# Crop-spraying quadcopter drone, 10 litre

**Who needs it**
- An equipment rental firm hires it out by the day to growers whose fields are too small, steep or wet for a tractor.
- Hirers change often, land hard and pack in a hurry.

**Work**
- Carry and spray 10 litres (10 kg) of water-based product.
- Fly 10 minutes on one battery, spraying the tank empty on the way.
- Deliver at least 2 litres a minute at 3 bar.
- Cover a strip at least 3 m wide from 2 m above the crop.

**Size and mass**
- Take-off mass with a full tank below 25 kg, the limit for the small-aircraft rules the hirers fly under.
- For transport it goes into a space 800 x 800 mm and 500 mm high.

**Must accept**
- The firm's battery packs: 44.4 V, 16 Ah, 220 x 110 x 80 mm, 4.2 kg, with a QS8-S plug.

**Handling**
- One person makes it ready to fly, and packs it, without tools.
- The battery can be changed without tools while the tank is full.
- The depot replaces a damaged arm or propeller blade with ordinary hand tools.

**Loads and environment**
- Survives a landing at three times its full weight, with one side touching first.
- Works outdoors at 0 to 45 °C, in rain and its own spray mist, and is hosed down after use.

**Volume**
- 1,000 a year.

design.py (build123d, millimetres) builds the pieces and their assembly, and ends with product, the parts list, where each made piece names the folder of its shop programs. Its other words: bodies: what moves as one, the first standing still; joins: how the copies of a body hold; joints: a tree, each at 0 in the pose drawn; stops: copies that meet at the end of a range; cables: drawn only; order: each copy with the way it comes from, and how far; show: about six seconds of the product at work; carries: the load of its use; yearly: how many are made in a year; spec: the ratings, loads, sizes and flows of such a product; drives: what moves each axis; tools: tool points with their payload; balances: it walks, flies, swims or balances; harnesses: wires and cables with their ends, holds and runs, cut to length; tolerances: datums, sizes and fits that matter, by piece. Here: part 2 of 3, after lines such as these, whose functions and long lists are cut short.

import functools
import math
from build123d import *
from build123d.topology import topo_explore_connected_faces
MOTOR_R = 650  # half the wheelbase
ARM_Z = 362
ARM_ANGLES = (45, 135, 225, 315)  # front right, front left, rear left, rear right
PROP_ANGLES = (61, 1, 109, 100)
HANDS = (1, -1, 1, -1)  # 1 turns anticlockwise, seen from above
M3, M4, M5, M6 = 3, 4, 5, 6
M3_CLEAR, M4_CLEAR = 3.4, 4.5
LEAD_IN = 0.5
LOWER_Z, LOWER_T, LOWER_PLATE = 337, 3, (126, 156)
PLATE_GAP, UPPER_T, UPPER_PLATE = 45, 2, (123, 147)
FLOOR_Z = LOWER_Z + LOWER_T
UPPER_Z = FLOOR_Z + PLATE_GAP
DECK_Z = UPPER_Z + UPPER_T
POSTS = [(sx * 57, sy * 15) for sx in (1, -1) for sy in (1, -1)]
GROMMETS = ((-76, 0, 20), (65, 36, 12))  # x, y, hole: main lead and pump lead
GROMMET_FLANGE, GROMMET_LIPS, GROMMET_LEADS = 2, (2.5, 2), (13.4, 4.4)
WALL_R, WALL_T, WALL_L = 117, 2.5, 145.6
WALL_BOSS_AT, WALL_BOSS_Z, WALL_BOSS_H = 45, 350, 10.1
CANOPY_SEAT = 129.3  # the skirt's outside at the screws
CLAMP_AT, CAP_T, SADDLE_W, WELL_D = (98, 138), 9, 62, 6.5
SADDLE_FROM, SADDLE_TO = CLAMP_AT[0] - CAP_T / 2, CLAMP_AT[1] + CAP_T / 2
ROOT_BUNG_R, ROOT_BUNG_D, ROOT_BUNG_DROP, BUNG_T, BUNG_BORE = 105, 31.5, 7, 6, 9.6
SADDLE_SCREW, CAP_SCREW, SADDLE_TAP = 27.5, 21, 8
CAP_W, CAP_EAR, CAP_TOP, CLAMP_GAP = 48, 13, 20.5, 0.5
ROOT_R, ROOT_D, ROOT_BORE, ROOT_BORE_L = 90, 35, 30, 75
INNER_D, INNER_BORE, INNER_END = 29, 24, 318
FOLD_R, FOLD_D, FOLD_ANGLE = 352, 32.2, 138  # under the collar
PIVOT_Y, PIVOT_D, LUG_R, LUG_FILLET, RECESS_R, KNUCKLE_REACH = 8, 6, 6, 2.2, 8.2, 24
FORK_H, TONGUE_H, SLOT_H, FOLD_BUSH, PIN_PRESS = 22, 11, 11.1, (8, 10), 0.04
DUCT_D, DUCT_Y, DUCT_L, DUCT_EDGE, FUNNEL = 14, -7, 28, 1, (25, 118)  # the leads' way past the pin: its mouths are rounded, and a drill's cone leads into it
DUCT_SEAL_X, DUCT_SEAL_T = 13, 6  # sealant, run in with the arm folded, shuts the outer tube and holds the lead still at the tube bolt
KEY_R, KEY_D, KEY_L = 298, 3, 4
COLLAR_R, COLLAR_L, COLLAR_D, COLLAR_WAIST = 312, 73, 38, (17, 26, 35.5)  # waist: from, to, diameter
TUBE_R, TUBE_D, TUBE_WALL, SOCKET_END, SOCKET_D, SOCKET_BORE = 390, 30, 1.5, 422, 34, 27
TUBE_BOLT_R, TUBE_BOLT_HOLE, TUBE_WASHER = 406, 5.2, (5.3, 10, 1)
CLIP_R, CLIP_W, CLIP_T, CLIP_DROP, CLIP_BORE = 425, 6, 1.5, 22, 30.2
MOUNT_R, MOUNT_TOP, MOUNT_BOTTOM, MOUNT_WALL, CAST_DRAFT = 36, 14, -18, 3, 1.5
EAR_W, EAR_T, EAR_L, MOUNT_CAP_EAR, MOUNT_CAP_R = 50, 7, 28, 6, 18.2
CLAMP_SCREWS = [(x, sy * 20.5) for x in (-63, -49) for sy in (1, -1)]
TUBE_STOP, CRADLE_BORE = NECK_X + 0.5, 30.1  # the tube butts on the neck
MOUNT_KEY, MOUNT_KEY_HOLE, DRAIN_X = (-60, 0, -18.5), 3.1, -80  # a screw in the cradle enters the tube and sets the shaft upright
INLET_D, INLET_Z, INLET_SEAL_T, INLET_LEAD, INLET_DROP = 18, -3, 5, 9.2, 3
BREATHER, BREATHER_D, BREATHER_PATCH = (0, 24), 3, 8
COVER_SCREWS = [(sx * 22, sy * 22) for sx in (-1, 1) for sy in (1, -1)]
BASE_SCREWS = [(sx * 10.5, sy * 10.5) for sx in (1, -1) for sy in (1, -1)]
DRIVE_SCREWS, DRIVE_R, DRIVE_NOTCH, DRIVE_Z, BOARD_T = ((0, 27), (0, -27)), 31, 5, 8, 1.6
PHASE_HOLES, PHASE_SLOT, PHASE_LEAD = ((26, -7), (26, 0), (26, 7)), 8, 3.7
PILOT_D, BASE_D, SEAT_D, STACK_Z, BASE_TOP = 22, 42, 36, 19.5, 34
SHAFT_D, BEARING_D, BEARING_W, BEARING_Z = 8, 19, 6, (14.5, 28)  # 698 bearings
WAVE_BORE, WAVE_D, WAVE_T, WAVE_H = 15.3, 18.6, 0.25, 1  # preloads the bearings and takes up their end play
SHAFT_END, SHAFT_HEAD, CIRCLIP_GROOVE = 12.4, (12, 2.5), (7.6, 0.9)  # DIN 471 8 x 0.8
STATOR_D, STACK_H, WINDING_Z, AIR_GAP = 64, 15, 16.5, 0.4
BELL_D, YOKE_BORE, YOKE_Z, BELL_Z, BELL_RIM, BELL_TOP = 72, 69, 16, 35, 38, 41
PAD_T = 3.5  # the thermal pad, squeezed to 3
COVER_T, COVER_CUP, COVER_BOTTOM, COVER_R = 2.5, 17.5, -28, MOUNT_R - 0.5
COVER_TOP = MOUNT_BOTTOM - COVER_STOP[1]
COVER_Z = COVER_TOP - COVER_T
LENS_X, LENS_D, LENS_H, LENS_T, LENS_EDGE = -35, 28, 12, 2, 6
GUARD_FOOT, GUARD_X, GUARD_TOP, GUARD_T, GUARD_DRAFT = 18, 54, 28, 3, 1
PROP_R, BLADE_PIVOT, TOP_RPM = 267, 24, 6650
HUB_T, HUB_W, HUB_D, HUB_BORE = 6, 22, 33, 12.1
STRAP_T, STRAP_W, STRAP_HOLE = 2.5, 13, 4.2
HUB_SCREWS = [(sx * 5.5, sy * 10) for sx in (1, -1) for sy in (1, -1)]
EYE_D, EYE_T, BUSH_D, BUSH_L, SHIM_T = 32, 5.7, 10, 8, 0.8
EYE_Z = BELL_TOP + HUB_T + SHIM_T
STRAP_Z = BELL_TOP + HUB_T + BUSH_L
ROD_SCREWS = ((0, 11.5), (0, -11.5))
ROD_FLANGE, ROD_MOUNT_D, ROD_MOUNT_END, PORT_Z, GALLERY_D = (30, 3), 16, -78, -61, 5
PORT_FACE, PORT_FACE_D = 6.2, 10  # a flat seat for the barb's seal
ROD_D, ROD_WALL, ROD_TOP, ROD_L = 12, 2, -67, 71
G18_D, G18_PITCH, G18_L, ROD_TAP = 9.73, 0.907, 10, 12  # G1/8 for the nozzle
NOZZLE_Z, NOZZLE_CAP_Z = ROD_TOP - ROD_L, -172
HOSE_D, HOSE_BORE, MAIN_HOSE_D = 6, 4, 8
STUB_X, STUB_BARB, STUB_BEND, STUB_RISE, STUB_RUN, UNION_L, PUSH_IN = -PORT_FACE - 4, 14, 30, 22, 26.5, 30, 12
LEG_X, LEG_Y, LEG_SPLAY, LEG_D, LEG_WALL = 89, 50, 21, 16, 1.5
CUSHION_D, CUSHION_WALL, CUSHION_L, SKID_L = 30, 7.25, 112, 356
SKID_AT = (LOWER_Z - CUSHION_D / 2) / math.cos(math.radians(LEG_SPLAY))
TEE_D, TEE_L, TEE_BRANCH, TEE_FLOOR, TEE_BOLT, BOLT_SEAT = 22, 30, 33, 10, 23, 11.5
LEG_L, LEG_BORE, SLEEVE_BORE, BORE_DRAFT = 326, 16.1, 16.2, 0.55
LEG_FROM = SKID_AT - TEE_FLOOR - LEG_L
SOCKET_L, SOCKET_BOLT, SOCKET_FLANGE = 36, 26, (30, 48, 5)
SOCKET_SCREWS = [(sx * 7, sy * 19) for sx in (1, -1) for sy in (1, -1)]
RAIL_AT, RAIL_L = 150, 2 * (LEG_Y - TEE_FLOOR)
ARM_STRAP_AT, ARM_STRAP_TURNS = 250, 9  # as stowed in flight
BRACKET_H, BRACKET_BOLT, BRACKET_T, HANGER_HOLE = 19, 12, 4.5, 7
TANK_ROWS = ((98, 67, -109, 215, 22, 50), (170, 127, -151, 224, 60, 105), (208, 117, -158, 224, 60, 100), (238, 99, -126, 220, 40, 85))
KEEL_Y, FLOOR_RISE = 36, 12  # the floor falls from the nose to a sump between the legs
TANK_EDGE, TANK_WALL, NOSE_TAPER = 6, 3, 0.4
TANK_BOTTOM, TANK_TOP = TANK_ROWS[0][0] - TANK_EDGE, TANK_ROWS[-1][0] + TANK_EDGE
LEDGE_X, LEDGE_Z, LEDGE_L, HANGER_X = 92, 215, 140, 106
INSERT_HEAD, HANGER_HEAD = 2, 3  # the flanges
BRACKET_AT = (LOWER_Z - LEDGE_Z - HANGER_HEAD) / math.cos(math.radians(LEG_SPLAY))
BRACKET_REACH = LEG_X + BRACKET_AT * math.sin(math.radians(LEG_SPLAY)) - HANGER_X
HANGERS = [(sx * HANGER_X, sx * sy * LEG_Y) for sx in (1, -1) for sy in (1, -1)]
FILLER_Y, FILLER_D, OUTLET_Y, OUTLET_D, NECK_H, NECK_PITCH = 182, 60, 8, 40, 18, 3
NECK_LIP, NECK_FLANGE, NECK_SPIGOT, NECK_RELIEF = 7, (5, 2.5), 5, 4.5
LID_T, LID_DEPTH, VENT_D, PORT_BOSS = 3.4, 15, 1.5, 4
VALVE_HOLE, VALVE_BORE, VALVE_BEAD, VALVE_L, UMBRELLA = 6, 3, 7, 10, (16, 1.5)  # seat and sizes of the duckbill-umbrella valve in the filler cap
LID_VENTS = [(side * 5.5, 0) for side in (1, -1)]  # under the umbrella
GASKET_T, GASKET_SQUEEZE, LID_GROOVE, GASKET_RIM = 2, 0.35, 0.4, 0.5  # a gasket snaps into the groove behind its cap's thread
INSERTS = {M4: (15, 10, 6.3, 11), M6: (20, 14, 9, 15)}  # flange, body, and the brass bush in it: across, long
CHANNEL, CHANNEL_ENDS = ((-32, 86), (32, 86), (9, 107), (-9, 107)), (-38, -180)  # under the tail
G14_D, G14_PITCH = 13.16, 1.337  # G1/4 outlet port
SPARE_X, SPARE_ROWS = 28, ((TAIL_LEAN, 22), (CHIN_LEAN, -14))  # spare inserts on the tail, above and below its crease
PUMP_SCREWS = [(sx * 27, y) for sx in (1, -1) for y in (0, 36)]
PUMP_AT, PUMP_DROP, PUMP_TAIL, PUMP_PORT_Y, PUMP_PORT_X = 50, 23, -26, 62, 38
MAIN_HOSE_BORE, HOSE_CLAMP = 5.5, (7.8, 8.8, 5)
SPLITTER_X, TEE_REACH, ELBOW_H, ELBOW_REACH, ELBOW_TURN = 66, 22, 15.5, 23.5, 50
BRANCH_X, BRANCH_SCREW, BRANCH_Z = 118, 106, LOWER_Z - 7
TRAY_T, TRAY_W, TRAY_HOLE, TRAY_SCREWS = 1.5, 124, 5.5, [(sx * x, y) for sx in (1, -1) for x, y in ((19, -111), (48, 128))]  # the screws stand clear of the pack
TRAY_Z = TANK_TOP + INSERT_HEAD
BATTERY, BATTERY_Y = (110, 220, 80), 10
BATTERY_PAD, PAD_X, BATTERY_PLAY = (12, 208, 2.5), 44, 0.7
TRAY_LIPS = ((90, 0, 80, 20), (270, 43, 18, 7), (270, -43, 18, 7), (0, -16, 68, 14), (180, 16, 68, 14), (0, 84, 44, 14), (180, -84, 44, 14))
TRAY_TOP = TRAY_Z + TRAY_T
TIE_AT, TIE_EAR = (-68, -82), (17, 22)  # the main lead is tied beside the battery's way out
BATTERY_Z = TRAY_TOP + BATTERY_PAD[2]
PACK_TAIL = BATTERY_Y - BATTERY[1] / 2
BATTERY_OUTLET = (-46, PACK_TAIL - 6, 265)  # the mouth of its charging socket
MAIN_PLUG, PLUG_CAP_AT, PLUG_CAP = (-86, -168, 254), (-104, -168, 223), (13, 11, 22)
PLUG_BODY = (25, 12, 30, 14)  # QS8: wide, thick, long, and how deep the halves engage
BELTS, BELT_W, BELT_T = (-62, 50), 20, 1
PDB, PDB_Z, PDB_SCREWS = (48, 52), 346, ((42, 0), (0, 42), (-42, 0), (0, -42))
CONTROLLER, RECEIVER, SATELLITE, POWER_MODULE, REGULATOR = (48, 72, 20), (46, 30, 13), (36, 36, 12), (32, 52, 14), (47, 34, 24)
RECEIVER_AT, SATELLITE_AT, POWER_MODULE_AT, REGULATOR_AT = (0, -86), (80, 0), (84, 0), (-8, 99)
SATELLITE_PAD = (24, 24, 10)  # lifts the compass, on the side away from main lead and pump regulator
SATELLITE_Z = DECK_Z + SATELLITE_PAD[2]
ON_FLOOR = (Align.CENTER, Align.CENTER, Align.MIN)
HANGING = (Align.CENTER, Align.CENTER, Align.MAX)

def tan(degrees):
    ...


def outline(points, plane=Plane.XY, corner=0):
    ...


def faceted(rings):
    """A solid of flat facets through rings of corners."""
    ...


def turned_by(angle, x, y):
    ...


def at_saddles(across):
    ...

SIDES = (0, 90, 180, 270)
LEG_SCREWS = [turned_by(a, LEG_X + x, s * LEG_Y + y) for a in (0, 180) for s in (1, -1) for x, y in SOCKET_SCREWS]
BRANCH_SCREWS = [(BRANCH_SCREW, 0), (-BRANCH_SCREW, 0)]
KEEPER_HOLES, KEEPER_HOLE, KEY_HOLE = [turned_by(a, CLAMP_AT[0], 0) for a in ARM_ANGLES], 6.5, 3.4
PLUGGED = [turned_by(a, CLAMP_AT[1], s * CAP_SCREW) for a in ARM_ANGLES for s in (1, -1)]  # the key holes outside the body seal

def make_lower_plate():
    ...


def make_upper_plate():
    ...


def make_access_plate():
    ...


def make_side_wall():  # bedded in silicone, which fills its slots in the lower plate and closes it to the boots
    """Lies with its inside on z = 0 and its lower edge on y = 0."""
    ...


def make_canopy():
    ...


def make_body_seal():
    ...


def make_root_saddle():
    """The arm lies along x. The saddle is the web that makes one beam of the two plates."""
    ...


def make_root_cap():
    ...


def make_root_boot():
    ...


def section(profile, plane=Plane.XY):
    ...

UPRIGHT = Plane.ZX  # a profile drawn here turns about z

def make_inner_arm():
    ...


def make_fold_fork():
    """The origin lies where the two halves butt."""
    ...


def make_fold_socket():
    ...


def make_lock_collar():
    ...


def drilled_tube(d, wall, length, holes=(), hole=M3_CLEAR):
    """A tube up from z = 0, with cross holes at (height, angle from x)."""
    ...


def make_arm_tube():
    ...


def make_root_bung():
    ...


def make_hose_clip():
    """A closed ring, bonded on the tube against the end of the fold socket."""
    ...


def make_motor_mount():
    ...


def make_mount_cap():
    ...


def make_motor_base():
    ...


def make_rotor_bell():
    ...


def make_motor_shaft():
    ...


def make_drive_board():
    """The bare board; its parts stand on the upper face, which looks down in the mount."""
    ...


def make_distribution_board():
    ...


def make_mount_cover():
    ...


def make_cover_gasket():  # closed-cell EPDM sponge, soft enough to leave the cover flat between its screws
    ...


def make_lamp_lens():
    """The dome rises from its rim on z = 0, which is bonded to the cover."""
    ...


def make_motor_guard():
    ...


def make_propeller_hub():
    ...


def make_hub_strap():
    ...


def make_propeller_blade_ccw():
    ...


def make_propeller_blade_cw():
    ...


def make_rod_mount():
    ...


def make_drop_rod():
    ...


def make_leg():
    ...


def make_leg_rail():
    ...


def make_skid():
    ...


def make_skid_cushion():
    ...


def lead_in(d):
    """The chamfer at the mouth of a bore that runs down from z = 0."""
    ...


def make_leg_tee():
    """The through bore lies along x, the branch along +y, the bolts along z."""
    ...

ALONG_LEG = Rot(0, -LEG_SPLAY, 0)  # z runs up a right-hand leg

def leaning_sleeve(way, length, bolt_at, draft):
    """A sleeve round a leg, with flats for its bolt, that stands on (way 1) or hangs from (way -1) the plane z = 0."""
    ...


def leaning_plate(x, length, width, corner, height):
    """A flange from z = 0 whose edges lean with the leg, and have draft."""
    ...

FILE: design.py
def socket_casting():
    wide, long, thick = SOCKET_FLANGE
    with BuildPart() as socket:
        add(leaning_plate(0, wide, long, 5, -thick))
        add(leaning_sleeve(-1, SOCKET_L, SOCKET_BOLT, 1))
        with Locations(ALONG_LEG * Pos(0, 0, -LEG_FROM - 0.5)):
            Cone(5.5, 6, 14, align=ON_FLOOR, mode=Mode.SUBTRACT)  # clears a saddle's screw
            Cone(LEG_D / 2 - 0.3, LEG_D / 2 - 1.2, SOCKET_L - LEG_FROM, align=HANGING, mode=Mode.SUBTRACT)
    return socket.part


def make_leg_socket():
    with BuildPart() as socket:
        add(socket_casting())
        with Locations(ALONG_LEG * Pos(0, 0, -LEG_FROM)):
            Cylinder(LEG_BORE / 2, SOCKET_L, align=HANGING, mode=Mode.SUBTRACT)
        add(ALONG_LEG * Location((0, 0, -SOCKET_L), (180, 0, 0)) * lead_in(LEG_BORE), mode=Mode.SUBTRACT)
        with Locations(ALONG_LEG * Location((0, 0, -SOCKET_BOLT), (90, 0, 0))):
            Hole(M3_CLEAR / 2)
        with Locations(*SOCKET_SCREWS):
            Hole(M3 / 2)
    return socket.part


def bracket_moulding():
    with BuildPart() as bracket:
        add(leaning_plate((15 - BRACKET_REACH - 8) / 2, BRACKET_REACH + 8 + 15, 26, 11, BRACKET_T))
        add(leaning_sleeve(1, BRACKET_H, BRACKET_BOLT, 0.7))
        with Locations(ALONG_LEG * Pos(0, 0, BRACKET_H)):
            Cone(SLEEVE_BORE / 2 + 25 * tan(BORE_DRAFT), SLEEVE_BORE / 2, 25, align=HANGING, mode=Mode.SUBTRACT)
    return bracket.part


def make_tank_bracket():
    with BuildPart() as bracket:
        add(bracket_moulding())
        with Locations(ALONG_LEG * Location((0, 0, BRACKET_BOLT), (90, 0, 0))):
            Hole(M3_CLEAR / 2)
        with Locations((-BRACKET_REACH, 0, 0)):
            Hole(HANGER_HOLE / 2)
    return bracket.part


# ---- Tank

def tank_ring(z, w, tail, nose, tail_corner, nose_corner):
    half = [(w - tail_corner, tail, z), (w, tail + tail_corner, z), (w, nose - nose_corner, z), (w - nose_corner * NOSE_TAPER, nose, z)]
    return half + [(-x, y, z) for x, y, z in half[::-1]]


def creases(solid):
    """The edges at which a solid's faces don't run into each other smoothly."""
    pairs = [(edge, [Face(f).normal_at(edge @ 0.5) for f in topo_explore_connected_faces(edge, solid)]) for edge in solid.edges() if edge.length > 0.001]
    return [edge for edge, normals in pairs if len(normals) == 2 and normals[0].get_angle(normals[1]) > 5]


def neck_profile(d):
    """A threaded neck that is spin-welded to the tank's skin, z = 0."""
    r, (brim, thick), spigot = d / 2, NECK_FLANGE, d / 2 - NECK_SPIGOT - 0.1
    outside = [(NECK_H, r - 2), (NECK_H - 2, r), (thick + NECK_RELIEF, r), (thick + NECK_RELIEF, r - 2), (thick, r - 2), (thick, r + brim), (0, r + brim), (0, spigot), (-TANK_WALL, spigot)]
    return outside, [(NECK_H, r - NECK_LIP), (-TANK_WALL, r - NECK_LIP)]


def tank_neck(d):
    with BuildPart() as neck:
        revolve(section(neck_profile(d), UPRIGHT), Axis.Z)
    return neck.part


def make_filler_neck():
    return tank_neck(FILLER_D)


def make_outlet_neck():
    return tank_neck(OUTLET_D)


FILLER_PLACE = Pos(0, FILLER_Y, TANK_TOP)
OUTLET_PLACE = Location((0, OUTLET_Y, TANK_BOTTOM), (180, 0, 0))
SPARE_PLACES = [Pos(s * SPARE_X, TANK_ROWS[1][2], TANK_ROWS[1][0]) * Rot(90 + lean, 0, 0) * Pos(0, up, TANK_EDGE + INSERT_HEAD) for lean, up in SPARE_ROWS for s in (1, -1)]
PUMP_PLACE = Pos(0, KEEL_Y, TANK_ROWS[0][0]) * Rot(FLOOR_RISE, 0, 0) * Pos(0, PUMP_AT, -TANK_EDGE - INSERT_HEAD)
INSERT_PLACES = [*[Pos(x, y, TRAY_Z) for x, y in TRAY_SCREWS], *[PUMP_PLACE * Location((x, y, 0), (180, 0, 0)) for x, y in PUMP_SCREWS], *SPARE_PLACES]
HANGER_PLACES = [Pos(x, y, LEDGE_Z + HANGER_HEAD) for x, y in HANGERS]
TANK_HOLES = [(FILLER_PLACE, FILLER_D - 2 * NECK_SPIGOT), (OUTLET_PLACE, OUTLET_D - 2 * NECK_SPIGOT),
              *[(at * Pos(0, 0, -INSERT_HEAD), INSERTS[M4][1]) for at in INSERT_PLACES], *[(at * Pos(0, 0, -HANGER_HEAD), INSERTS[M6][1]) for at in HANGER_PLACES]]


@functools.cache
def tank_skin(inset):
    """The tank's outside, or the room inside it."""
    hollow = 3  # radius at the foot of ledges and channel
    with BuildPart() as ledge:
        with BuildSketch(Plane.XY.offset(LEDGE_Z - inset)):
            RectangleRounded(LEDGE_X, LEDGE_L + 2 * inset, 9 + inset, align=(Align.MIN, Align.CENTER))
        extrude(amount=50)
        fillet(ledge.edges().group_by(Axis.Z)[0], hollow + inset)
    with BuildPart() as core:
        add(faceted([tank_ring(*row) for row in TANK_ROWS]))
        split(bisect_by=Plane((0, KEEL_Y, TANK_ROWS[0][0]), z_dir=(0, -tan(FLOOR_RISE), 1)))
    with BuildPart() as skin:
        add(core.solid().offset_3d([], TANK_EDGE - inset))
        with PolarLocations(LEDGE_X - inset, 2):
            add(ledge.part, mode=Mode.SUBTRACT)
        channel = faceted([[(x, y, z) for x, z in CHANNEL] for y in CHANNEL_ENDS])
        add(channel.offset_3d([], hollow + inset), mode=Mode.SUBTRACT)
        fillet(creases(skin.solid()), TANK_EDGE - inset)
    return skin.part


def make_tank():  # its blind inserts are spin-welded in, like the necks, and not moulded in
    with BuildPart() as tank:
        add(tank_skin(0))
        add(tank_skin(TANK_WALL), mode=Mode.SUBTRACT)
        for place, d in TANK_HOLES:
            with Locations(place):
                Cylinder(d / 2, 3 * TANK_WALL, mode=Mode.SUBTRACT)
    return tank.part


def lid_moulding(d, ribs, port=False):
    """A ribbed cap whose inner face lies on z = 0, with stock for its thread."""
    with BuildPart() as lid:
        with Locations((0, 0, -LID_DEPTH)):
            Cone(d / 2 + LID_T - 0.4, d / 2 + LID_T - 0.8, LID_DEPTH + LID_T, align=ON_FLOOR)
            fillet(lid.edges().sort_by(Axis.Z)[-1], 1.5)
            with PolarLocations(d / 2 + LID_T - 1.1, ribs):
                Cone(1.8, 1.2, LID_DEPTH, align=ON_FLOOR)
        Cone(d / 2 - 1.8, d / 2 - 2.1, LID_DEPTH, align=HANGING, mode=Mode.SUBTRACT)
        if port:
            Cone(9.4, 9, LID_T + PORT_BOSS, align=ON_FLOOR)
            Cone(5.7, 5.5, LID_T + PORT_BOSS, align=ON_FLOOR, mode=Mode.SUBTRACT)
        Cone(d / 2 - NECK_LIP, d / 2 - NECK_LIP - LEAD_IN, LEAD_IN, align=ON_FLOOR, mode=Mode.SUBTRACT)  # dished inside the gasket's seat
    return lid.part


def screw_lid(moulding, d, hole):  # the thread is cut after moulding
    with BuildPart() as cap:
        add(moulding)
        Cylinder(d / 2, LID_DEPTH, align=HANGING, mode=Mode.SUBTRACT)
        Cylinder(d / 2 + LID_GROOVE, NECK_RELIEF, align=HANGING, mode=Mode.SUBTRACT)
        Hole(hole / 2)
    return cap.part


FILLER_LID, OUTLET_LID = (FILLER_D, 16), (OUTLET_D, 12, True)


def make_filler_cap():
    with BuildPart() as cap:
        add(screw_lid(lid_moulding(*FILLER_LID), FILLER_D, VALVE_HOLE))
        with Locations(*LID_VENTS):
            Hole(VENT_D / 2)
    return cap.part


def make_outlet_cap():
    return screw_lid(lid_moulding(*OUTLET_LID), OUTLET_D, G14_D)


def gasket(d):
    return drilled_tube(d + 2 * GASKET_RIM, NECK_LIP + GASKET_RIM, GASKET_T)


def make_filler_gasket():
    return gasket(FILLER_D)


def make_outlet_gasket():
    return gasket(OUTLET_D)


def lip_place(heading, middle):
    """Where a lip's bend begins, with +x outward."""
    return Pos(0, BATTERY_Y) * Rot(0, 0, heading) * Pos(BATTERY[heading // 90 % 2] / 2 + BATTERY_PLAY - TRAY_T, middle)


def tray_flat(unfolded=lambda height: 0):
    """The tray's floor, with so much of each lip laid flat."""
    tail, inset = PACK_TAIL, 3
    tongue = [(14, tail - 24), (30, tail - 8), (30, BATTERY_Y)]
    with BuildSketch() as flat:
        with Locations((0, BATTERY_Y)):
            Rectangle(BATTERY[0] - 2 * inset, BATTERY[1] - 2 * inset)
        add(outline([*tongue, *[(-x, y) for x, y in tongue[::-1]]], corner=8))
        with Locations(*[(0, y) for y in BELTS]):
            RectangleRounded(TRAY_W, BELT_W + 16, 3)
        with Locations(*[(x, y - 10) for x, y in TRAY_SCREWS[1::2]]):
            SlotCenterToCenter(20, 12, rotation=90)
        with Locations((-TRAY_W / 2, TIE_AT[1])):
            RectangleRounded(2 * TIE_EAR[0], TIE_EAR[1], 4)
        for heading, middle, width, height in TRAY_LIPS:
            with Locations(lip_place(heading, middle) * Pos(-inset, 0)):
                Rectangle(inset + unfolded(height), width, align=(Align.MIN, Align.CENTER))
        with Locations(*[(s * (BATTERY[0] + BELT_T) / 2, y) for y in BELTS for s in (1, -1)]):
            SlotOverall(BELT_W + 5, 4, rotation=90, mode=Mode.SUBTRACT)
        with Locations((0, BATTERY_Y)), GridLocations(0, 28, 1, 7):
            SlotOverall(60, 8, mode=Mode.SUBTRACT)
        with Locations(*TRAY_SCREWS):
            Circle(TRAY_HOLE / 2, mode=Mode.SUBTRACT)
    return flat.sketch


def make_battery_tray():
    with BuildPart() as tray:
        extrude(tray_flat(), TRAY_T)
        for heading, middle, width, height in TRAY_LIPS:
            with BuildSketch(Plane(lip_place(heading, middle) * Pos(0, 0, 2 * TRAY_T) * Rot(90, 0, 0))):
                Circle(2 * TRAY_T)
                Circle(TRAY_T, mode=Mode.SUBTRACT)
                Rectangle(2 * TRAY_T, 2 * TRAY_T, align=(Align.MIN, Align.MAX), mode=Mode.INTERSECT)
                with Locations((TRAY_T, 0)):
                    Rectangle(TRAY_T, height - 2 * TRAY_T, align=(Align.MIN, Align.MIN))
            extrude(amount=width / 2, both=True)
    return tray.part


# ---- Bought parts

def screw(style, d, length):
    """A socket screw: "cap" ISO 4762 or "button" ISO 7380."""
    wide, high, key = {"cap": {3: (5.5, 3, 2.5)}, "button": {3: (5.7, 1.65, 2), 4: (7.6, 2.2, 2.5), 5: (9.5, 2.75, 3), 6: (10.5, 3.3, 4)}}[style][d]
    head = {"cap": [(0, d / 2), (0, wide / 2), (high, wide / 2)], "button": [(0, d / 2), (0, wide / 2), (0.25 * high, wide / 2), (high, 0.27 * wide)]}[style]
    with BuildPart() as part:
        revolve(outline([(-length, 0), (-length, d / 2), *head, (high, 0)], UPRIGHT), Axis.Z)
        with BuildSketch(Plane.XY.offset(high)):
            RegularPolygon(key / 2, 6, major_radius=False)
        extrude(amount=-0.4 * d, mode=Mode.SUBTRACT)
    return part.part


def hexagon(d, flats, high, collar=0):
    """A standoff, or with a collar a nylon-insert nut."""
    with BuildPart() as part:
        with BuildSketch():
            RegularPolygon(flats / 2, 6, major_radius=False)
        extrude(amount=high)
        if collar:
            Cylinder(0.45 * flats, high + collar, align=ON_FLOOR)
        Hole(d / 2)
    return part.part


def ring(bore, d, high):
    with BuildPart() as part:
        Cylinder(d / 2, abs(high), align=ON_FLOOR if high > 0 else HANGING)
        Hole(bore / 2)
    return part.part


def spun(points):
    with BuildPart() as part:
        revolve(outline(points, UPRIGHT), Axis.Z)
    return part.part


def tank_boss(d, head):
    """The closed polyethylene body of a spin-weld insert, which hangs from its face on z = 0. Its flange fuses with the wall."""
    flange, body, bush, length = INSERTS[d]
    return spun([(0, bush / 2), (0, flange / 2 - 1), (-1, flange / 2), (-head, flange / 2), (-head, body / 2 - 0.1), (-length - 1.5, body / 2 - 0.1), (-length - 2.5, body / 2 - 1.1),
                 (-length - 2.5, 0), (-length, 0), (-length, bush / 2)])


def tank_insert(d):
    """The knurled brass bush in that body."""
    _, _, bush, length = INSERTS[d]
    return spun([(0, d / 2), (0, bush / 2), (-length, bush / 2), (-length, 0), (1 - length, 0), (1 - length, d / 2)])


def spring_pin(d, length):
    """A coiled pin as it sits, pressing on its hole."""
    r, bore, lead = (d + PIN_PRESS) / 2, d / 4, d / 6
    return spun([(0, bore), (0, r - lead / 2), (lead, r), (length - lead, r), (length, r - lead / 2), (length, bore)])


def make_wave_washer():
    rise = (WAVE_H - WAVE_T) / 2
    rims = [Edge.make_spline([(*turned_by(a, d / 2, 0), rise * (1 + math.cos(math.radians(3 * a)))) for a in range(0, 360, 10)], periodic=True) for d in (WAVE_BORE, WAVE_D)]
    with BuildPart() as washer:
        extrude(Face.make_surface_from_curves(*rims), amount=WAVE_T, dir=(0, 0, 1))
    return washer.part


def make_inlet_seal():
    with BuildPart() as seal:
        Cylinder(INLET_D / 2, INLET_SEAL_T, align=ON_FLOOR)
        with Locations((INLET_DROP, 0)):
            Hole(INLET_LEAD / 2)
    return seal.part


def grommet_seal(hole, lip, bundle):
    """Sealant that fills a grommet round its leads, and is run over both its faces."""
    with BuildPart() as seal:
        for high in (GROMMET_FLANGE + 1, -LOWER_T - GROMMET_FLANGE - 1):
            add(ring(bundle, hole - lip / 2, high))
        add(grommet(hole, lip), mode=Mode.SUBTRACT)
    return seal.part


def make_phase_seal():
    with BuildPart() as seal:
        with BuildSketch(Plane.XY.offset(MOUNT_TOP)):
            with Locations(PHASE_HOLES[1]):
                SlotCenterToCenter(2 * PHASE_HOLES[2][1], PHASE_SLOT, rotation=90)
            with Locations(*PHASE_HOLES):
                Circle(PHASE_LEAD / 2, mode=Mode.SUBTRACT)
        extrude(amount=-MOUNT_WALL)
    return seal.part


def make_hose_clamp():
    bore, d, wide = HOSE_CLAMP
    with BuildPart() as clamp:
        with BuildSketch():
            for size, mode in ((d, Mode.ADD), (bore, Mode.SUBTRACT)):
                Circle(size / 2, mode=mode)
                RectangleRounded(size / 2 + 2.5, size - 5, 0.5, align=(Align.MIN, Align.CENTER), mode=mode)  # the ear, pinched shut
        extrude(amount=wide)
    return clamp.part


def grommet(hole, lip):
    """The plate lies under z = 0."""
    r, flange = hole / 2, GROMMET_FLANGE
    with BuildPart() as part:
        with Locations((0, 0, flange / 2), (0, 0, -LOWER_T - flange / 2)):
            Cylinder(r + lip, flange)
        fillet(part.edges(), 0.4 * flange)
        Cylinder(r, LOWER_T, align=HANGING)
        Hole(r - lip)
        fillet(part.edges().filter_by(GeomType.CIRCLE).filter_by(lambda e: abs(e.radius - r + lip) < 0.01), 0.2 * flange)
    return part.part


def plug(d, deep, head, thick):
    return spun([(-deep, 0), (-deep, d / 2 - 0.4), (1 - deep, d / 2), (0, d / 2), (0, head / 2), (0.6 * thick, head / 2), (thick, head / 2 - 0.4 * thick), (thick, 0)])


def make_spring_washer():
    """1.6 high when free; drawn as it lies pressed under the strap."""
    bow, thick = 135, 0.5
    with BuildPart() as washer:
        with BuildSketch(Plane.XZ), Locations((0, bow)):
            Circle(bow)
            Circle(bow - thick, mode=Mode.SUBTRACT)
        extrude(amount=10, both=True)
        add(Pos(0, 0, -1) * ring(BUSH_D + 0.5, 18, 3), mode=Mode.INTERSECT)
    return washer.part


def make_bearing_outer():
    """The outer ring, with balls and seals."""
    return spun([(0, 7.8), (0, BEARING_D / 2), (BEARING_W, BEARING_D / 2), (BEARING_W, 7.8), (BEARING_W - 0.3, 7.8), (BEARING_W - 0.3, 5.8), (0.3, 5.8), (0.3, 7.8)])


def make_circlip():
    with BuildPart() as clip:
        with BuildSketch():
            with Locations((0, 0.3)):
                Circle(5)
            Rectangle(6.6, 8, align=(Align.CENTER, Align.MAX))
            Circle(CIRCLIP_GROOVE[0] / 2, mode=Mode.SUBTRACT)
            Rectangle(1.8, 8, align=(Align.CENTER, Align.MAX), mode=Mode.SUBTRACT)
            Circle(7, mode=Mode.INTERSECT)
            with Locations((2.1, -5.4), (-2.1, -5.4)):
                Circle(0.6, mode=Mode.SUBTRACT)
        extrude(amount=-0.8)
    return clip.part


def make_stator():
    """24 wound teeth"""
    with BuildPart() as stator:
        with BuildSketch(Plane.XY.offset(STACK_Z)):
            Circle(STATOR_D / 2)
            Circle(SEAT_D / 2, mode=Mode.SUBTRACT)
            with PolarLocations(STATOR_D / 2, 24):
                Rectangle(2, 1.6, mode=Mode.SUBTRACT)
        extrude(amount=STACK_H)
        revolve(outline([(WINDING_Z, 22.5), (WINDING_Z, 30.5), (2 * STACK_Z + STACK_H - WINDING_Z, 30.5), (2 * STACK_Z + STACK_H - WINDING_Z, 22.5)], UPRIGHT, corner=1.5), Axis.Z)
    return stator.part


def make_magnet_ring():
    """A steel yoke with 28 magnets"""
    with BuildPart() as rotor:
        with BuildSketch(Plane.XY.offset(STACK_Z)):
            Circle(YOKE_BORE / 2 + 0.5)
            Circle(STATOR_D / 2 + AIR_GAP, mode=Mode.SUBTRACT)
            with PolarLocations(STATOR_D / 2, 28):
                Rectangle(4.6, 1.2, mode=Mode.SUBTRACT)
        extrude(amount=STACK_H)
        add(Pos(0, 0, YOKE_Z) * ring(YOKE_BORE, BELL_D, BELL_RIM - YOKE_Z))
    return rotor.part


def make_thermal_pad():
    with BuildPart() as pad:
        with BuildSketch(Plane.XY.offset(DRIVE_Z)):
            with Locations((9, 0)):
                RectangleRounded(26, 42, 4)
            for places, radius in ((BASE_SCREWS, 3.5), (COVER_SCREWS, DRIVE_NOTCH)):
                with Locations(*places):
                    Circle(radius, mode=Mode.SUBTRACT)
        extrude(amount=PAD_T)
    return pad.part


def make_nozzle_body():
    valve_z, top = NOZZLE_CAP_Z + 12, NOZZLE_Z + G18_L
    with BuildPart() as body:
        add(spun([(top, 0), (top, G18_D / 2), (NOZZLE_Z, G18_D / 2), (NOZZLE_Z, 8.5), (NOZZLE_Z - 12, 9.5), (NOZZLE_Z - 14, 8), (NOZZLE_CAP_Z - 8, 8), (NOZZLE_CAP_Z - 8, 0)]))
        with Locations(Location((0, 0, valve_z), (0, -90, 0))):
            add(spun([(0, 0), (0, 7), (11, 7), (11, 11), (21, 11), (22, 6.5), (31, 6), (31, 0)]))  # anti-drip valve
        with Locations((0, 0, valve_z)):
            Hole(2)
    return body.part


def make_nozzle_cap():
    z = NOZZLE_CAP_Z
    with BuildPart() as cap:
        add(spun([(z, 8), (z, 11), (z - 11, 11), (z - 18, 7.5), (z - 18, 4), (z - 10, 4), (z - 10, 8)]))
        with Locations((0, 0, z)), PolarLocations(11.5, 2, 90):
            Box(4, 3, 11, align=HANGING)
    return cap.part


def make_spray_tip():
    z = NOZZLE_CAP_Z - 8
    with BuildPart() as tip:
        add(spun([(z, 2), (z, 7.5), (z - 2, 7.5), (z - 2, 4), (z - 13, 4), (z - 15, 3), (z - 15, 0.6), (z - 12, 0.6), (z - 10, 2)]))
        with Locations((0, 0, z - 15)):
            Box(1.4, 10, 3, mode=Mode.SUBTRACT)
    return tip.part


def make_hose_barb():
    root = HOSE_BORE / 2
    teeth = [(6.8 + 3.7 * k, r) for k in range(3) for r in (root, root + 0.4)]
    with BuildPart() as barb:
        add(hexagon(2.5, 8, 4))
        add(spun([(-4.5, 1.25), (-4.5, M5 / 2), (1, M5 / 2), (1, root), *teeth, (STUB_BARB + 4, root - 0.2), (STUB_BARB + 4, 1.25)]))
    return barb.part


def make_nozzle_hose():
    with BuildPart() as hose:
        with BuildLine(Plane.XZ):
            Line((0, 0), (-STUB_BARB, 0))
            bend = CenterArc((-STUB_BARB, STUB_BEND), STUB_BEND, 270, -STUB_RISE)
            Line(bend @ 1, bend @ 1 + (bend % 1) * STUB_RUN)
        with BuildSketch(Plane.YZ):
            Circle(HOSE_D / 2)
            Circle(HOSE_BORE / 2, mode=Mode.SUBTRACT)
        sweep()
    return hose.part


def push_in(ports):
    """A push-in fitting. Each port is (turn from +z, reach, hose diameter)."""
    with BuildPart() as fitting:
        Box(*[max(d for _, _, d in ports) + 3] * 3)
        for turn, reach, d in ports:
            r = d / 2 + 2.5
            add(Rot(*turn) * spun([(0, 0), (0, r - 1.5), (reach - 14, r - 1.5), (reach - 14, r), (reach - 3, r), (reach - 3, r - 1.5), (reach - 1.5, r - 1.5), (reach - 1.5, r), (reach, r), (reach, 0)]))
        Box(4.4, 4.4, 4.4, mode=Mode.SUBTRACT)
        for turn, reach, d in ports:
            add(Rot(*turn) * spun([(0, 0), (0, 2), (reach - PUSH_IN, 2), (reach - PUSH_IN, d / 2), (reach, d / 2), (reach, 0)]), mode=Mode.SUBTRACT)
    return fitting.part


def make_hose_union():
    return push_in([((0, 0, 0), UNION_L / 2, HOSE_D), ((180, 0, 0), UNION_L / 2, HOSE_D)])


def make_main_tee():
    return push_in([(turn, TEE_REACH, MAIN_HOSE_D) for turn in ((90, 0, 0), (-90, 0, 0), (0, -90, 0))])


def make_reducing_tee():
    with BuildPart() as tee:
        add(push_in([((90, 0, 0), TEE_REACH, HOSE_D), ((-90, 0, 0), TEE_REACH, HOSE_D), ((180, 0, 0), TEE_REACH, MAIN_HOSE_D)]))
        with Locations((4, 0, LOWER_Z - BRANCH_Z)):
            Box(BRANCH_X - BRANCH_SCREW + 9, 10, 3, align=(Align.MAX, Align.CENTER, Align.MAX))
        with Locations((BRANCH_SCREW - BRANCH_X, 0)):
            Hole(M3_CLEAR / 2)
    return tee.part


def make_outlet_elbow():
    body, bore = 7.5, 2.8
    across = Location((0, 0, ELBOW_H), (0, -90, 0))
    with BuildPart() as elbow:
        add(hexagon(2 * bore, 16, 5.5))
        add(spun([(-7, 0), (-7, G14_D / 2), (1, G14_D / 2), (1, body - 0.3), (ELBOW_H, body - 0.3), (ELBOW_H, 0)]))
        add(across * spun([(-body, 0), (-body, body - 3), (3 - body, body), (ELBOW_REACH - 2.5, body), (ELBOW_REACH - 2.5, 5), (ELBOW_REACH - 1.4, 5), (ELBOW_REACH - 1.4, 6), (ELBOW_REACH, 6), (ELBOW_REACH, 0)]))
        add(across * spun([(-3, 0), (-3, bore + 0.2), (5, bore + 0.2), (5, MAIN_HOSE_D / 2), (ELBOW_REACH, MAIN_HOSE_D / 2), (ELBOW_REACH, 0)]), mode=Mode.SUBTRACT)
        with Locations((0, 0, ELBOW_H)):
            Cylinder(bore, 2 * ELBOW_H, align=HANGING, mode=Mode.SUBTRACT)
    return elbow.part


def make_breather_valve():
    """Lies on the cap at z = 0. The bill lets air into the tank and shuts against the liquid; the umbrella lifts to let pressure out."""
    (across, high), wall, stem, bill = UMBRELLA, LID_T - LEAD_IN, VALVE_HOLE / 2 + 0.1, VALVE_HOLE / 2 - LEAD_IN
    root = -wall - 2
    outside = [(-VALVE_L, bill), (root, bill), (-wall, VALVE_BEAD / 2), (-wall, stem), (0, stem), (0, across / 2), (0.5, across / 2), (high, stem)]
    inside = [(-VALVE_L, 0), (0.5 - VALVE_L, 0), (0.5 - VALVE_L, 0.2), (root, VALVE_BORE / 2), (high, VALVE_BORE / 2)]  # the lips are shut
    with BuildPart() as valve:
        revolve(section((outside, inside), UPRIGHT), Axis.Z)
        with BuildSketch(Plane.XZ):
            Polygon((bill, root), (0.4, -VALVE_L), (bill, -VALVE_L), align=None)
            mirror(about=Plane.YZ)
        extrude(amount=VALVE_HOLE, both=True, mode=Mode.SUBTRACT)
    return valve.part


def make_strainer():
    r = OUTLET_D / 2 - NECK_LIP
    with BuildPart() as cage:
        add(spun([(NECK_H, r - 1.5), (NECK_H, r + 0.1), (NECK_H - 6, r + 0.1), (0, r - 3), (0, 0), (1.5, 0), (1.5, r - 4.3), (NECK_H - 6, r - 1.5)]))
        with Locations((0, 0, 3)), PolarLocations(r - 2, 6):
            Box(8, 7, NECK_H - 10, align=ON_FLOOR, mode=Mode.SUBTRACT)
    return cage.part


def make_pump():
    """It hangs from its feet on z = 0."""
    with BuildPart() as pump:
        with BuildSketch(), Locations((0, 18)):
            RectangleRounded(66, 48, 6)
        extrude(amount=-3)
        with Locations((0, 18, 0)):
            Box(16, 40, 8, align=HANGING)
        with Locations(Location((0, PUMP_TAIL, -PUMP_DROP), (-90, 0, 0))):
            Cylinder(18.5, 72, align=ON_FLOOR)  # motor
        with BuildSketch(Plane.XZ.offset(-44)), Locations((0, -PUMP_DROP)):
            RectangleRounded(44, 42, 7)  # head
        extrude(amount=-36)
        with BuildSketch(Plane.XZ.offset(-80)), Locations((0, -PUMP_DROP)):  # valve chambers and cover screws
            with Locations((0, 8)):
                SlotOverall(24, 11)
            with Locations((6, -3), (-6, -3)):
                SlotOverall(20, 7, rotation=90)
            with Locations((0, -17), (16, -4), (-16, -4), (16, 15), (-16, 15)):
                Circle(2.7)
        extrude(amount=-2)
        root, neck = PUMP_PORT_X - PUSH_IN, MAIN_HOSE_BORE / 2
        barbs = [(x, r) for x in (root + 6, root + 9) for r in (neck, neck + 0.5)]
        for way in (90, -90):
            with Locations(Location((0, PUMP_PORT_Y, -PUMP_DROP), (0, way, 0))):
                add(spun([(0, 0), (0, 5), (root, 5), (root, neck), *barbs, (PUMP_PORT_X, neck - 0.2), (PUMP_PORT_X, 0)]))
        with Locations(Location((0, PUMP_PORT_Y, -PUMP_DROP), (0, 90, 0))):
            Hole(2)
        with Locations(*PUMP_SCREWS):
            Hole(M4_CLEAR / 2)
    return pump.part


def case(size, corner=3, edge=1):
    with BuildPart() as unit:
        with BuildSketch():
            RectangleRounded(size[0], size[1], corner)
        extrude(amount=size[2])
        chamfer(unit.edges().group_by(Axis.Z)[-1], edge)
    return unit.part


def make_pump_regulator():
    with BuildPart() as unit:
        add(case(REGULATOR))
        with BuildSketch():
            RectangleRounded(66, 12, 3)
            with PolarLocations(31, 2):
                SlotOverall(11, 3.2, mode=Mode.SUBTRACT)
        extrude(amount=2)
    return unit.part


def make_battery():
    with BuildPart() as pack:
        Box(*BATTERY, align=ON_FLOOR)
        fillet(pack.edges(), 5)
    return pack.part


def plug_half(way):
    """Half of a QS8 pair, from its mouth on z = 0. way: 1 has the pocket, -1 the nose that enters it."""
    wide, thick, long, deep = PLUG_BODY
    with BuildPart() as half:
        with BuildSketch():
            RectangleRounded(wide, thick, 4)
        extrude(amount=long)
        with Locations(*[(0, s * thick / 2, long - back) for s in (1, -1) for back in (4, 7, 10)]):
            Box(wide, 1, 1.2, mode=Mode.SUBTRACT)  # finger grip
        with BuildSketch():
            RectangleRounded(wide - 2, thick - 2, 3)
        extrude(amount=way * deep, mode=Mode.SUBTRACT if way > 0 else Mode.ADD)
    return half.part


def make_plug_cap():
    """It hangs from its tether at z = 0."""
    wide, deep, long = PLUG_CAP
    with BuildPart() as cap:
        Box(wide, deep, long, align=HANGING)
        fillet(cap.edges(), 1.5)
        with Locations((0, 1.5, -long / 2)):
            Box(wide - 3, deep, long - 3, mode=Mode.SUBTRACT)
    return cap.part


def make_tie_mount():
    with BuildPart() as mount:
        add(case((19, 19, 1.5), 2, 0.3))
        Box(5, 10, 5, align=ON_FLOOR)
        with Locations((0, 0, 1.5)):
            Box(6, 6, 2.3, align=ON_FLOOR, mode=Mode.SUBTRACT)
    return mount.part


def make_battery_strap():
    wide, high = BATTERY[0], BATTERY[2] + BATTERY_Z - TRAY_Z
    with BuildPart() as strap:
        for grow, mode in ((BELT_T, Mode.ADD), (0, Mode.SUBTRACT)):
            with BuildSketch(Plane.XZ) as loop:
                with Locations((0, high / 2)):
                    Rectangle(wide + 2 * grow, high + 2 * grow)
                fillet(loop.vertices().group_by(Axis.Y)[-1], 5 + grow)
            extrude(amount=BELT_W / 2, both=True, mode=mode)
    return strap.part


def make_arm_strap():
    """It holds the folded arms; drawn as it is stowed, wound round both legs of a side frame."""
    with BuildPart() as strap:
        with BuildSketch():
            for grow, mode in ((ARM_STRAP_TURNS * BELT_T, Mode.ADD), (0, Mode.SUBTRACT)):
                SlotCenterToCenter(2 * LEG_Y, LEG_D + 2 * grow, rotation=90, mode=mode)
        extrude(amount=BELT_W / 2, both=True)
    return strap.part


# ---- Places

FLIP, TO_X, TO_Y = Rot(180, 0, 0), Rot(0, 90, 0), Rot(-90, 0, 0)
ARMS = [Rot(0, 0, a) * Pos(0, 0, ARM_Z) for a in ARM_ANGLES]
CLAMPS = [arm * Pos(r, 0, 0) for arm in ARMS for r in CLAMP_AT]
TUBE_SEATS = [arm * Pos(TUBE_BOLT_R, s * SOCKET_D / 2, 0) * Rot(-90 * s, 0, 0) for arm in ARMS for s in (1, -1)]
MOTORS = [arm * Pos(MOTOR_R, 0, 0) for arm in ARMS]
ROTORS = [motor * Rot(0, 0, p - a) for motor, p, a in zip(MOTORS, PROP_ANGLES, ARM_ANGLES)]
PIVOTS = [rotor * Rot(0, 0, a) * Pos(BLADE_PIVOT, 0, EYE_Z) for rotor in ROTORS for a in (0, 180)]
UNION = Pos(STUB_X - STUB_BARB, 0, PORT_Z + STUB_BEND) * Rot(0, STUB_RISE, 0) * Pos(PUSH_IN - STUB_RUN - UNION_L / 2, 0, -STUB_BEND) * Rot(0, -90, 0)

WALLS = [Rot(0, 0, a) * Plane((WALL_R, 0, FLOOR_Z), (0, 1, 0), (1, 0, 0)).location for a in SIDES]
WALL_BOSSES = [wall * Pos(s * WALL_BOSS_AT, WALL_BOSS_Z - FLOOR_Z, 0) for wall in WALLS for s in (1, -1)]
GEARS = [Rot(0, 0, a) * Pos(LEG_X, 0, LOWER_Z) * ALONG_LEG for a in (0, 180)]
LEGS = [gear * Pos(0, s * LEG_Y, 0) for gear in GEARS for s in (1, -1)]
RAIL_TEES = [gear * Plane((0, s * LEG_Y, -RAIL_AT), (0, 0, s), (1, 0, 0)).location for gear in GEARS for s in (1, -1)]
SKID_TEES = [leg * Plane((0, 0, -SKID_AT), (0, 1, 0), (1, 0, 0)).location for leg in LEGS]
SKID_ENDS = [gear * Pos(0, s * SKID_L / 2, -SKID_AT) * Rot(-90 * s, 0, 0) for gear in GEARS for s in (1, -1)]
LEG_BOLTS = [*[tee * Pos(0, y, 0) * FLIP for tee in RAIL_TEES for y in (0, TEE_BOLT)], *[tee * Pos(0, y, 0) for tee in SKID_TEES for y in (0, TEE_BOLT)],
             *[gear * Pos(0, s * LEG_Y, -at) * Rot(-90 * s, 0, 0) for at in (BRACKET_AT - BRACKET_BOLT, SOCKET_BOLT) for gear in GEARS for s in (1, -1)]]
LID_Z = NECK_H + GASKET_T - GASKET_SQUEEZE
ELBOW = OUTLET_PLACE * Pos(0, 0, LID_Z + LID_T + PORT_BOSS) * Rot(0, 0, ELBOW_TURN)
PUMP_PORTS = PUMP_PLACE * Pos(0, PUMP_PORT_Y, -PUMP_DROP)
GUARD_SEAT = COVER_Z - GUARD_T

if __name__ == "__main__":
    make = functools.cache(lambda function, *sizes: function(*sizes))
    m3x8, m3_nut, m3_insert = screw("button", M3, 8), hexagon(M3, 5.5, 2.4, 1.6), ring(M3, M3 + 1, -6)
    assembly = Compound(children=[
        Pos(0, 0, LOWER_Z) * make_lower_plate(),  # Lower plate-1
        Pos(0, 0, UPPER_Z) * make_upper_plate(),  # Upper plate-1
        Pos(0, 0, UPPER_Z) * make_access_plate(),  # Access plate-1
        Pos(0, 0, LOWER_Z) * make_canopy(),  # Canopy-1
        Pos(0, 0, DECK_Z) * make_body_seal(),  # Body seal-1
        *[wall * make(make_side_wall) for wall in WALLS],  # Side wall
        *[boss * Pos(0, 0, WALL_BOSS_H) * m3_insert for boss in WALL_BOSSES],  # Wall insert
        *[boss * Pos(0, 0, CANOPY_SEAT - WALL_R) * m3x8 for boss in WALL_BOSSES],  # Canopy screw
        *[arm * make(make_root_saddle) for arm in ARMS],  # Root saddle
        *[at * make(make_root_cap) for at in CLAMPS],  # Root cap
        *[at * Pos(0, s * CAP_SCREW, CAP_EAR) * make(screw, "cap", M3, 20) for at in CLAMPS for s in (1, -1)],  # Root clamp screw
        *[at * Pos(0, 0, CAP_TOP) * make(screw, "cap", M3, 6) for at in CLAMPS[::2]],  # Arm keeper screw
        *[Pos(x, y, FLOOR_Z) * make(hexagon, M3, 5.5, PLATE_GAP) for x, y in POSTS],  # Standoff
        *[Pos(x, y, LOWER_Z) * FLIP * make(screw, "button", M3, 10) for x, y in (*at_saddles(SADDLE_SCREW), *POSTS)],  # Lower plate screw
        *[Pos(x, y, DECK_Z) * m3x8 for x, y in (*at_saddles(SADDLE_SCREW), *POSTS)],  # Upper plate screw
        *[Pos(x, y, DECK_Z) * make(plug, KEY_HOLE + 0.4, 4, 6, 1) for x, y in PLUGGED],  # Key hole plug
        Pos(*GROMMETS[0][:2], FLOOR_Z) * grommet(GROMMETS[0][2], GROMMET_LIPS[0]),  # Main grommet-1
        Pos(*GROMMETS[1][:2], FLOOR_Z) * grommet(GROMMETS[1][2], GROMMET_LIPS[1]),  # Pump grommet-1
        Pos(*GROMMETS[0][:2], FLOOR_Z) * grommet_seal(GROMMETS[0][2], GROMMET_LIPS[0], GROMMET_LEADS[0]),  # Main lead seal-1
        Pos(*GROMMETS[1][:2], FLOOR_Z) * grommet_seal(GROMMETS[1][2], GROMMET_LIPS[1], GROMMET_LEADS[1]),  # Pump lead seal-1
        Pos(0, 0, PDB_Z) * make_distribution_board(),  # Distribution board-1
        *[Pos(x, y, FLOOR_Z) * make(ring, 3.2, 6, PDB_Z - FLOOR_Z) for x, y in PDB_SCREWS],  # Board spacer
        *[Pos(x, y, LOWER_Z) * FLIP * make(screw, "button", M3, 16) for x, y in PDB_SCREWS],  # Board screw
        *[Pos(x, y, PDB_Z + BOARD_T) * m3_nut for x, y in PDB_SCREWS],  # Board nut
        Pos(0, 0, DECK_Z) * case(CONTROLLER),  # Flight controller-1
        Pos(*RECEIVER_AT, DECK_Z) * case(RECEIVER),  # Receiver-1
        Pos(*SATELLITE_AT, DECK_Z) * case(SATELLITE_PAD, 2, 0.2),  # Satellite pad-1
        Pos(*SATELLITE_AT, SATELLITE_Z) * case(SATELLITE, 12, 3),  # Satellite unit-1
        Pos(*POWER_MODULE_AT, FLOOR_Z) * case(POWER_MODULE),  # Power module-1
        Pos(*REGULATOR_AT, FLOOR_Z) * make_pump_regulator(),  # Pump regulator-1

        *[arm * Pos(ROOT_R, 0, 0) * make(make_inner_arm) for arm in ARMS],  # Inner arm
        *[arm * Pos(SADDLE_TO, 0, 0) * TO_X * make(make_root_boot) for arm in ARMS],  # Root boot
        *[arm * Pos(ROOT_BUNG_R - BUNG_T / 2, 0, 0) * TO_X * make(make_root_bung) for arm in ARMS],  # Root bung
        *[arm * Pos(FOLD_R, 0, 0) * make(make_fold_fork) for arm in ARMS],  # Fold fork
        *[arm * Pos(KEY_R, 0, INNER_D / 2 - 0.3 - KEY_L) * make(spring_pin, KEY_D, KEY_L) for arm in ARMS],  # Fork dowel
        *[arm * Pos(FOLD_R, PIVOT_Y, -FORK_H / 2) * make(spring_pin, PIVOT_D, FORK_H) for arm in ARMS],  # Fold pin
        *[arm * Pos(FOLD_R, PIVOT_Y, -FOLD_BUSH[1] / 2) * make(ring, PIVOT_D, FOLD_BUSH[0] + PIN_PRESS, FOLD_BUSH[1]) for arm in ARMS],  # Fold bush
        *[arm * Pos(COLLAR_R, 0, 0) * make(make_lock_collar) for arm in ARMS],  # Lock collar
        *[arm * Pos(FOLD_R, 0, 0) * make(make_fold_socket) for arm in ARMS],  # Fold socket
        *[arm * Pos(FOLD_R + DUCT_SEAL_X - DUCT_SEAL_T / 2, DUCT_Y, 0) * TO_X * make(ring, INLET_LEAD, DUCT_D, DUCT_SEAL_T) for arm in ARMS],  # Duct seal
        *[arm * Pos(TUBE_R, 0, 0) * TO_X * make(make_arm_tube) for arm in ARMS],  # Arm tube
        *[seat * make(ring, *TUBE_WASHER) for seat in TUBE_SEATS],  # Tube washer
        *[seat * Pos(0, 0, TUBE_WASHER[2]) * make(screw, "button", M5, 45) for seat in TUBE_SEATS[::2]],  # Tube bolt
        *[seat * Pos(0, 0, TUBE_WASHER[2]) * make(hexagon, M5, 8, 4.7, 1.5) for seat in TUBE_SEATS[1::2]],  # Tube nut
        *[arm * Pos(CLIP_R, 0, 0) * TO_X * make(make_hose_clip) for arm in ARMS],  # Hose clip

        *[motor * make(make_motor_mount) for motor in MOTORS],  # Motor mount
        *[motor * make(make_mount_cap) for motor in MOTORS],  # Mount cap
        *[motor * Pos(x, y, MOUNT_CAP_EAR) * make(screw, "cap", M3, 12) for motor in MOTORS for x, y in CLAMP_SCREWS],  # Mount clamp screw
        *[motor * Pos(*MOUNT_KEY) * FLIP * make(screw, "button", M3, 5) for motor in MOTORS],  # Mount keeper screw
        *[motor * Pos(TUBE_STOP, 0, INLET_Z) * TO_X * make(make_inlet_seal) for motor in MOTORS],  # Inlet seal
        *[motor * make(make_phase_seal) for motor in MOTORS],  # Phase seal
        *[motor * make(make_motor_base) for motor in MOTORS],  # Motor base
        *[motor * Pos(x, y, MOUNT_TOP - MOUNT_WALL) * FLIP * m3x8 for motor in MOTORS for x, y in BASE_SCREWS],  # Motor screw
        *[motor * make(make_stator) for motor in MOTORS],  # Motor stator
        *[motor * make(make_magnet_ring) for motor in MOTORS],  # Motor rotor
        *[motor * Pos(0, 0, z) * make(make_bearing_outer) for motor in MOTORS for z in BEARING_Z],  # Bearing outer ring
        *[motor * Pos(0, 0, z) * make(ring, SHAFT_D, 11.5, BEARING_W) for motor in MOTORS for z in BEARING_Z],  # Bearing inner ring
        *[motor * Pos(0, 0, BEARING_Z[1] - WAVE_H) * make(make_wave_washer) for motor in MOTORS],  # Wave washer
        *[rotor * make(make_rotor_bell) for rotor in ROTORS],  # Rotor bell
        *[rotor * make(make_motor_shaft) for rotor in ROTORS],  # Motor shaft
        *[rotor * Pos(0, 0, BEARING_Z[0] - 0.05) * make(make_circlip) for rotor in ROTORS],  # Circlip
        *[motor * make(make_thermal_pad) for motor in MOTORS],  # Thermal pad
        *[motor * Pos(0, 0, DRIVE_Z) * FLIP * make(make_drive_board) for motor in MOTORS],  # Drive board
        *[motor * Pos(x, y, DRIVE_Z - BOARD_T) * FLIP * make(screw, "button", M3, 6) for motor in MOTORS for x, y in DRIVE_SCREWS],  # Drive screw
        *[motor * make(make_mount_cover) for motor in MOTORS],  # Mount cover
        *[motor * Pos(0, 0, COVER_TOP) * make(make_cover_gasket) for motor in MOTORS],  # Cover gasket
        *[motor * Pos(*BREATHER, COVER_TOP) * make(spun, ((0, 0), (0, BREATHER_PATCH / 2), (0.3, BREATHER_PATCH / 2), (0.3, 0))) for motor in MOTORS],  # Vent membrane
        *[motor * Pos(LENS_X, 0, COVER_Z) * FLIP * make(make_lamp_lens) for motor in MOTORS],  # Lamp lens
        *[motor * make(make_motor_guard) for motor in MOTORS],  # Motor guard
        *[motor * Pos(x, y, COVER_Z) * FLIP * m3x8 for motor in MOTORS for x, y in COVER_SCREWS[:2]],  # Cover screw
        *[motor * Pos(x, y, GUARD_SEAT) * FLIP * make(screw, "button", M3, 12) for motor in MOTORS for x, y in COVER_SCREWS[2:]],  # Guard screw

        *[rotor * Pos(0, 0, BELL_TOP) * make(make_propeller_hub) for rotor in ROTORS],  # Propeller hub
        *[rotor * Pos(x, y, BELL_TOP + HUB_T) * make(screw, "cap", M3, 12) for rotor in ROTORS for x, y in HUB_SCREWS],  # Hub screw
        *[rotor * Pos(0, 0, STRAP_Z) * make(make_hub_strap) for rotor in ROTORS],  # Hub strap
        *[pivot * Pos(0, 0, EYE_T / 2) * make(make_propeller_blade_ccw) for k, pivot in enumerate(PIVOTS) if HANDS[k // 2] > 0],  # Propeller blade CCW
        *[pivot * Pos(0, 0, EYE_T / 2) * make(make_propeller_blade_cw) for k, pivot in enumerate(PIVOTS) if HANDS[k // 2] < 0],  # Propeller blade CW
        *[pivot * Pos(0, 0, -SHIM_T) * make(ring, 4.1, BUSH_D, BUSH_L) for pivot in PIVOTS],  # Pivot bush
        *[pivot * Pos(0, 0, z) * make(ring, BUSH_D + 0.2, HUB_W, SHIM_T) for pivot in PIVOTS for z in (-SHIM_T, EYE_T)],  # Friction washer
        *[pivot * Pos(0, 0, EYE_T + SHIM_T - 0.05) * make(make_spring_washer) for pivot in PIVOTS],  # Spring washer
        *[pivot * Pos(0, 0, STRAP_Z + STRAP_T - EYE_Z) * make(screw, "button", M4, 16) for pivot in PIVOTS],  # Pivot screw

        *[motor * Pos(x, y, COVER_BOTTOM) * FLIP * m3_insert for motor in MOTORS for x, y in ROD_SCREWS],  # Cover insert
        *[motor * make(make_rod_mount) for motor in MOTORS],  # Rod mount
        *[motor * Pos(x, y, COVER_BOTTOM - ROD_FLANGE[1]) * FLIP * m3x8 for motor in MOTORS for x, y in ROD_SCREWS],  # Rod screw
        *[motor * Pos(0, 0, ROD_TOP - ROD_L) * make(make_drop_rod) for motor in MOTORS],  # Drop rod
        *[motor * make(make_nozzle_body) for motor in MOTORS],  # Nozzle body
        *[motor * make(make_nozzle_cap) for motor in MOTORS],  # Nozzle cap
        *[motor * Rot(0, 0, 90 - a) * make(make_spray_tip) for motor, a in zip(MOTORS, ARM_ANGLES)],  # Spray tip
        *[motor * Pos(-PORT_FACE, 0, PORT_Z) * TO_X * FLIP * make(make_hose_barb) for motor in MOTORS],  # Hose barb
        *[motor * Pos(STUB_X, 0, PORT_Z) * make(make_nozzle_hose) for motor in MOTORS],  # Nozzle hose
        *[motor * UNION * make(make_hose_union) for motor in MOTORS],  # Hose union

        *[leg * ALONG_LEG.inverse() * make(make_leg_socket) for leg in LEGS],  # Leg socket
        *[Pos(x, y, FLOOR_Z) * m3x8 for x, y in LEG_SCREWS],  # Leg socket screw
        *[leg * Pos(0, 0, -LEG_FROM - LEG_L) * make(make_leg) for leg in LEGS],  # Leg
        *[tee * make(make_leg_tee) for tee in (*RAIL_TEES, *SKID_TEES)],  # Leg tee
        *[gear * Pos(0, -RAIL_L / 2, -RAIL_AT) * TO_Y * make(make_leg_rail) for gear in GEARS],  # Leg rail
        *[gear * Pos(0, -SKID_L / 2, -SKID_AT) * TO_Y * make(make_skid) for gear in GEARS],  # Skid
        *[end * FLIP * make(make_skid_cushion) for end in SKID_ENDS],  # Skid cushion
        *[end * make(plug, LEG_D - 2 * LEG_WALL + 0.2, 11, LEG_D, 3) for end in SKID_ENDS],  # Skid plug
        *[leg * Pos(0, 0, -BRACKET_AT) * ALONG_LEG.inverse() * make(make_tank_bracket) for leg in LEGS],  # Tank bracket
        *[at * Pos(0, 0, BOLT_SEAT) * make(screw, "button", M3, 30) for at in LEG_BOLTS],  # Leg bolt
        *[at * Pos(0, 0, -BOLT_SEAT) * FLIP * m3_nut for at in LEG_BOLTS],  # Leg nut

        Pos(0, 0, 0) * make_tank(),  # Tank-1
        *[at * make(tank_boss, M4, INSERT_HEAD) for at in INSERT_PLACES],  # Tank boss
        *[at * make(tank_boss, M6, HANGER_HEAD) for at in HANGER_PLACES],  # Hanger boss
        *[at * make(tank_insert, M4) for at in INSERT_PLACES],  # Tank insert
        *[at * make(tank_insert, M6) for at in HANGER_PLACES],  # Hanger insert
        *[at * Pos(0, 0, BRACKET_T) * make(screw, "button", M6, 16) for at in HANGER_PLACES],  # Tank screw
        FILLER_PLACE * make_filler_neck(),  # Filler neck-1
        OUTLET_PLACE * make_outlet_neck(),  # Outlet neck-1
        FILLER_PLACE * Pos(0, 0, NECK_H) * make_filler_gasket(),  # Filler gasket-1
        FILLER_PLACE * Pos(0, 0, LID_Z) * make_filler_cap(),  # Filler cap-1
        FILLER_PLACE * Pos(0, 0, LID_Z + LID_T) * make_breather_valve(),  # Breather valve-1
        OUTLET_PLACE * make_strainer(),  # Strainer-1
        OUTLET_PLACE * Pos(0, 0, NECK_H) * make_outlet_gasket(),  # Outlet gasket-1
        OUTLET_PLACE * Pos(0, 0, LID_Z) * make_outlet_cap(),  # Outlet cap-1
        ELBOW * make_outlet_elbow(),  # Outlet elbow-1
        PUMP_PLACE * make_pump(),  # Pump-1
        *[PUMP_PLACE * Pos(x, y, -3) * FLIP * make(screw, "button", M4, 10) for x, y in PUMP_SCREWS],  # Pump screw
        PUMP_PORTS * Pos(PUMP_PORT_X - PUSH_IN, 0, 0) * TO_X * ring(MAIN_HOSE_BORE, MAIN_HOSE_D, SPLITTER_X - TEE_REACH - PUMP_PORT_X + 2 * PUSH_IN),  # Pump hose-1
        PUMP_PORTS * Pos(PUMP_PORT_X - PUSH_IN + 0.5, 0, 0) * TO_X * make_hose_clamp(),  # Hose clamp-1
        PUMP_PORTS * Pos(SPLITTER_X, 0, 0) * make_main_tee(),  # Main tee-1
        *[Rot(0, 0, a) * Pos(BRANCH_X, 0, BRANCH_Z) * make(make_reducing_tee) for a in (0, 180)],  # Reducing tee
        *[Pos(x, y, FLOOR_Z) * make(screw, "button", M3, 12) for x, y in BRANCH_SCREWS],  # Tee screw
        *[Pos(x, y, LOWER_Z - 3) * FLIP * m3_nut for x, y in BRANCH_SCREWS],  # Tee nut

        Pos(0, 0, TRAY_Z) * make_battery_tray(),  # Battery tray-1
        *[Pos(x, y, TRAY_TOP) * make(screw, "button", M4, 10) for x, y in TRAY_SCREWS],  # Tray screw
        *[Pos(x, BATTERY_Y, TRAY_TOP) * make(case, BATTERY_PAD, 2, 0.2) for x in (PAD_X, -PAD_X)],  # Battery pad
        Pos(*TIE_AT, TRAY_TOP) * make_tie_mount(),  # Tie mount-1
        Pos(0, BATTERY_Y, BATTERY_Z) * make_battery(),  # Battery-1
        Pos(*BATTERY_OUTLET) * TO_X * case((21, 12, 12), 2),  # Battery socket-1
        Pos(*MAIN_PLUG) * TO_X * FLIP * plug_half(1),  # Main plug-1
        Pos(*MAIN_PLUG) * TO_X * plug_half(-1),  # Battery plug-1
        Pos(*PLUG_CAP_AT) * Rot(0, -35, 0) * make_plug_cap(),  # Plug cap-1
        *[Pos(0, y, TRAY_Z) * make(make_battery_strap) for y in BELTS],  # Battery strap
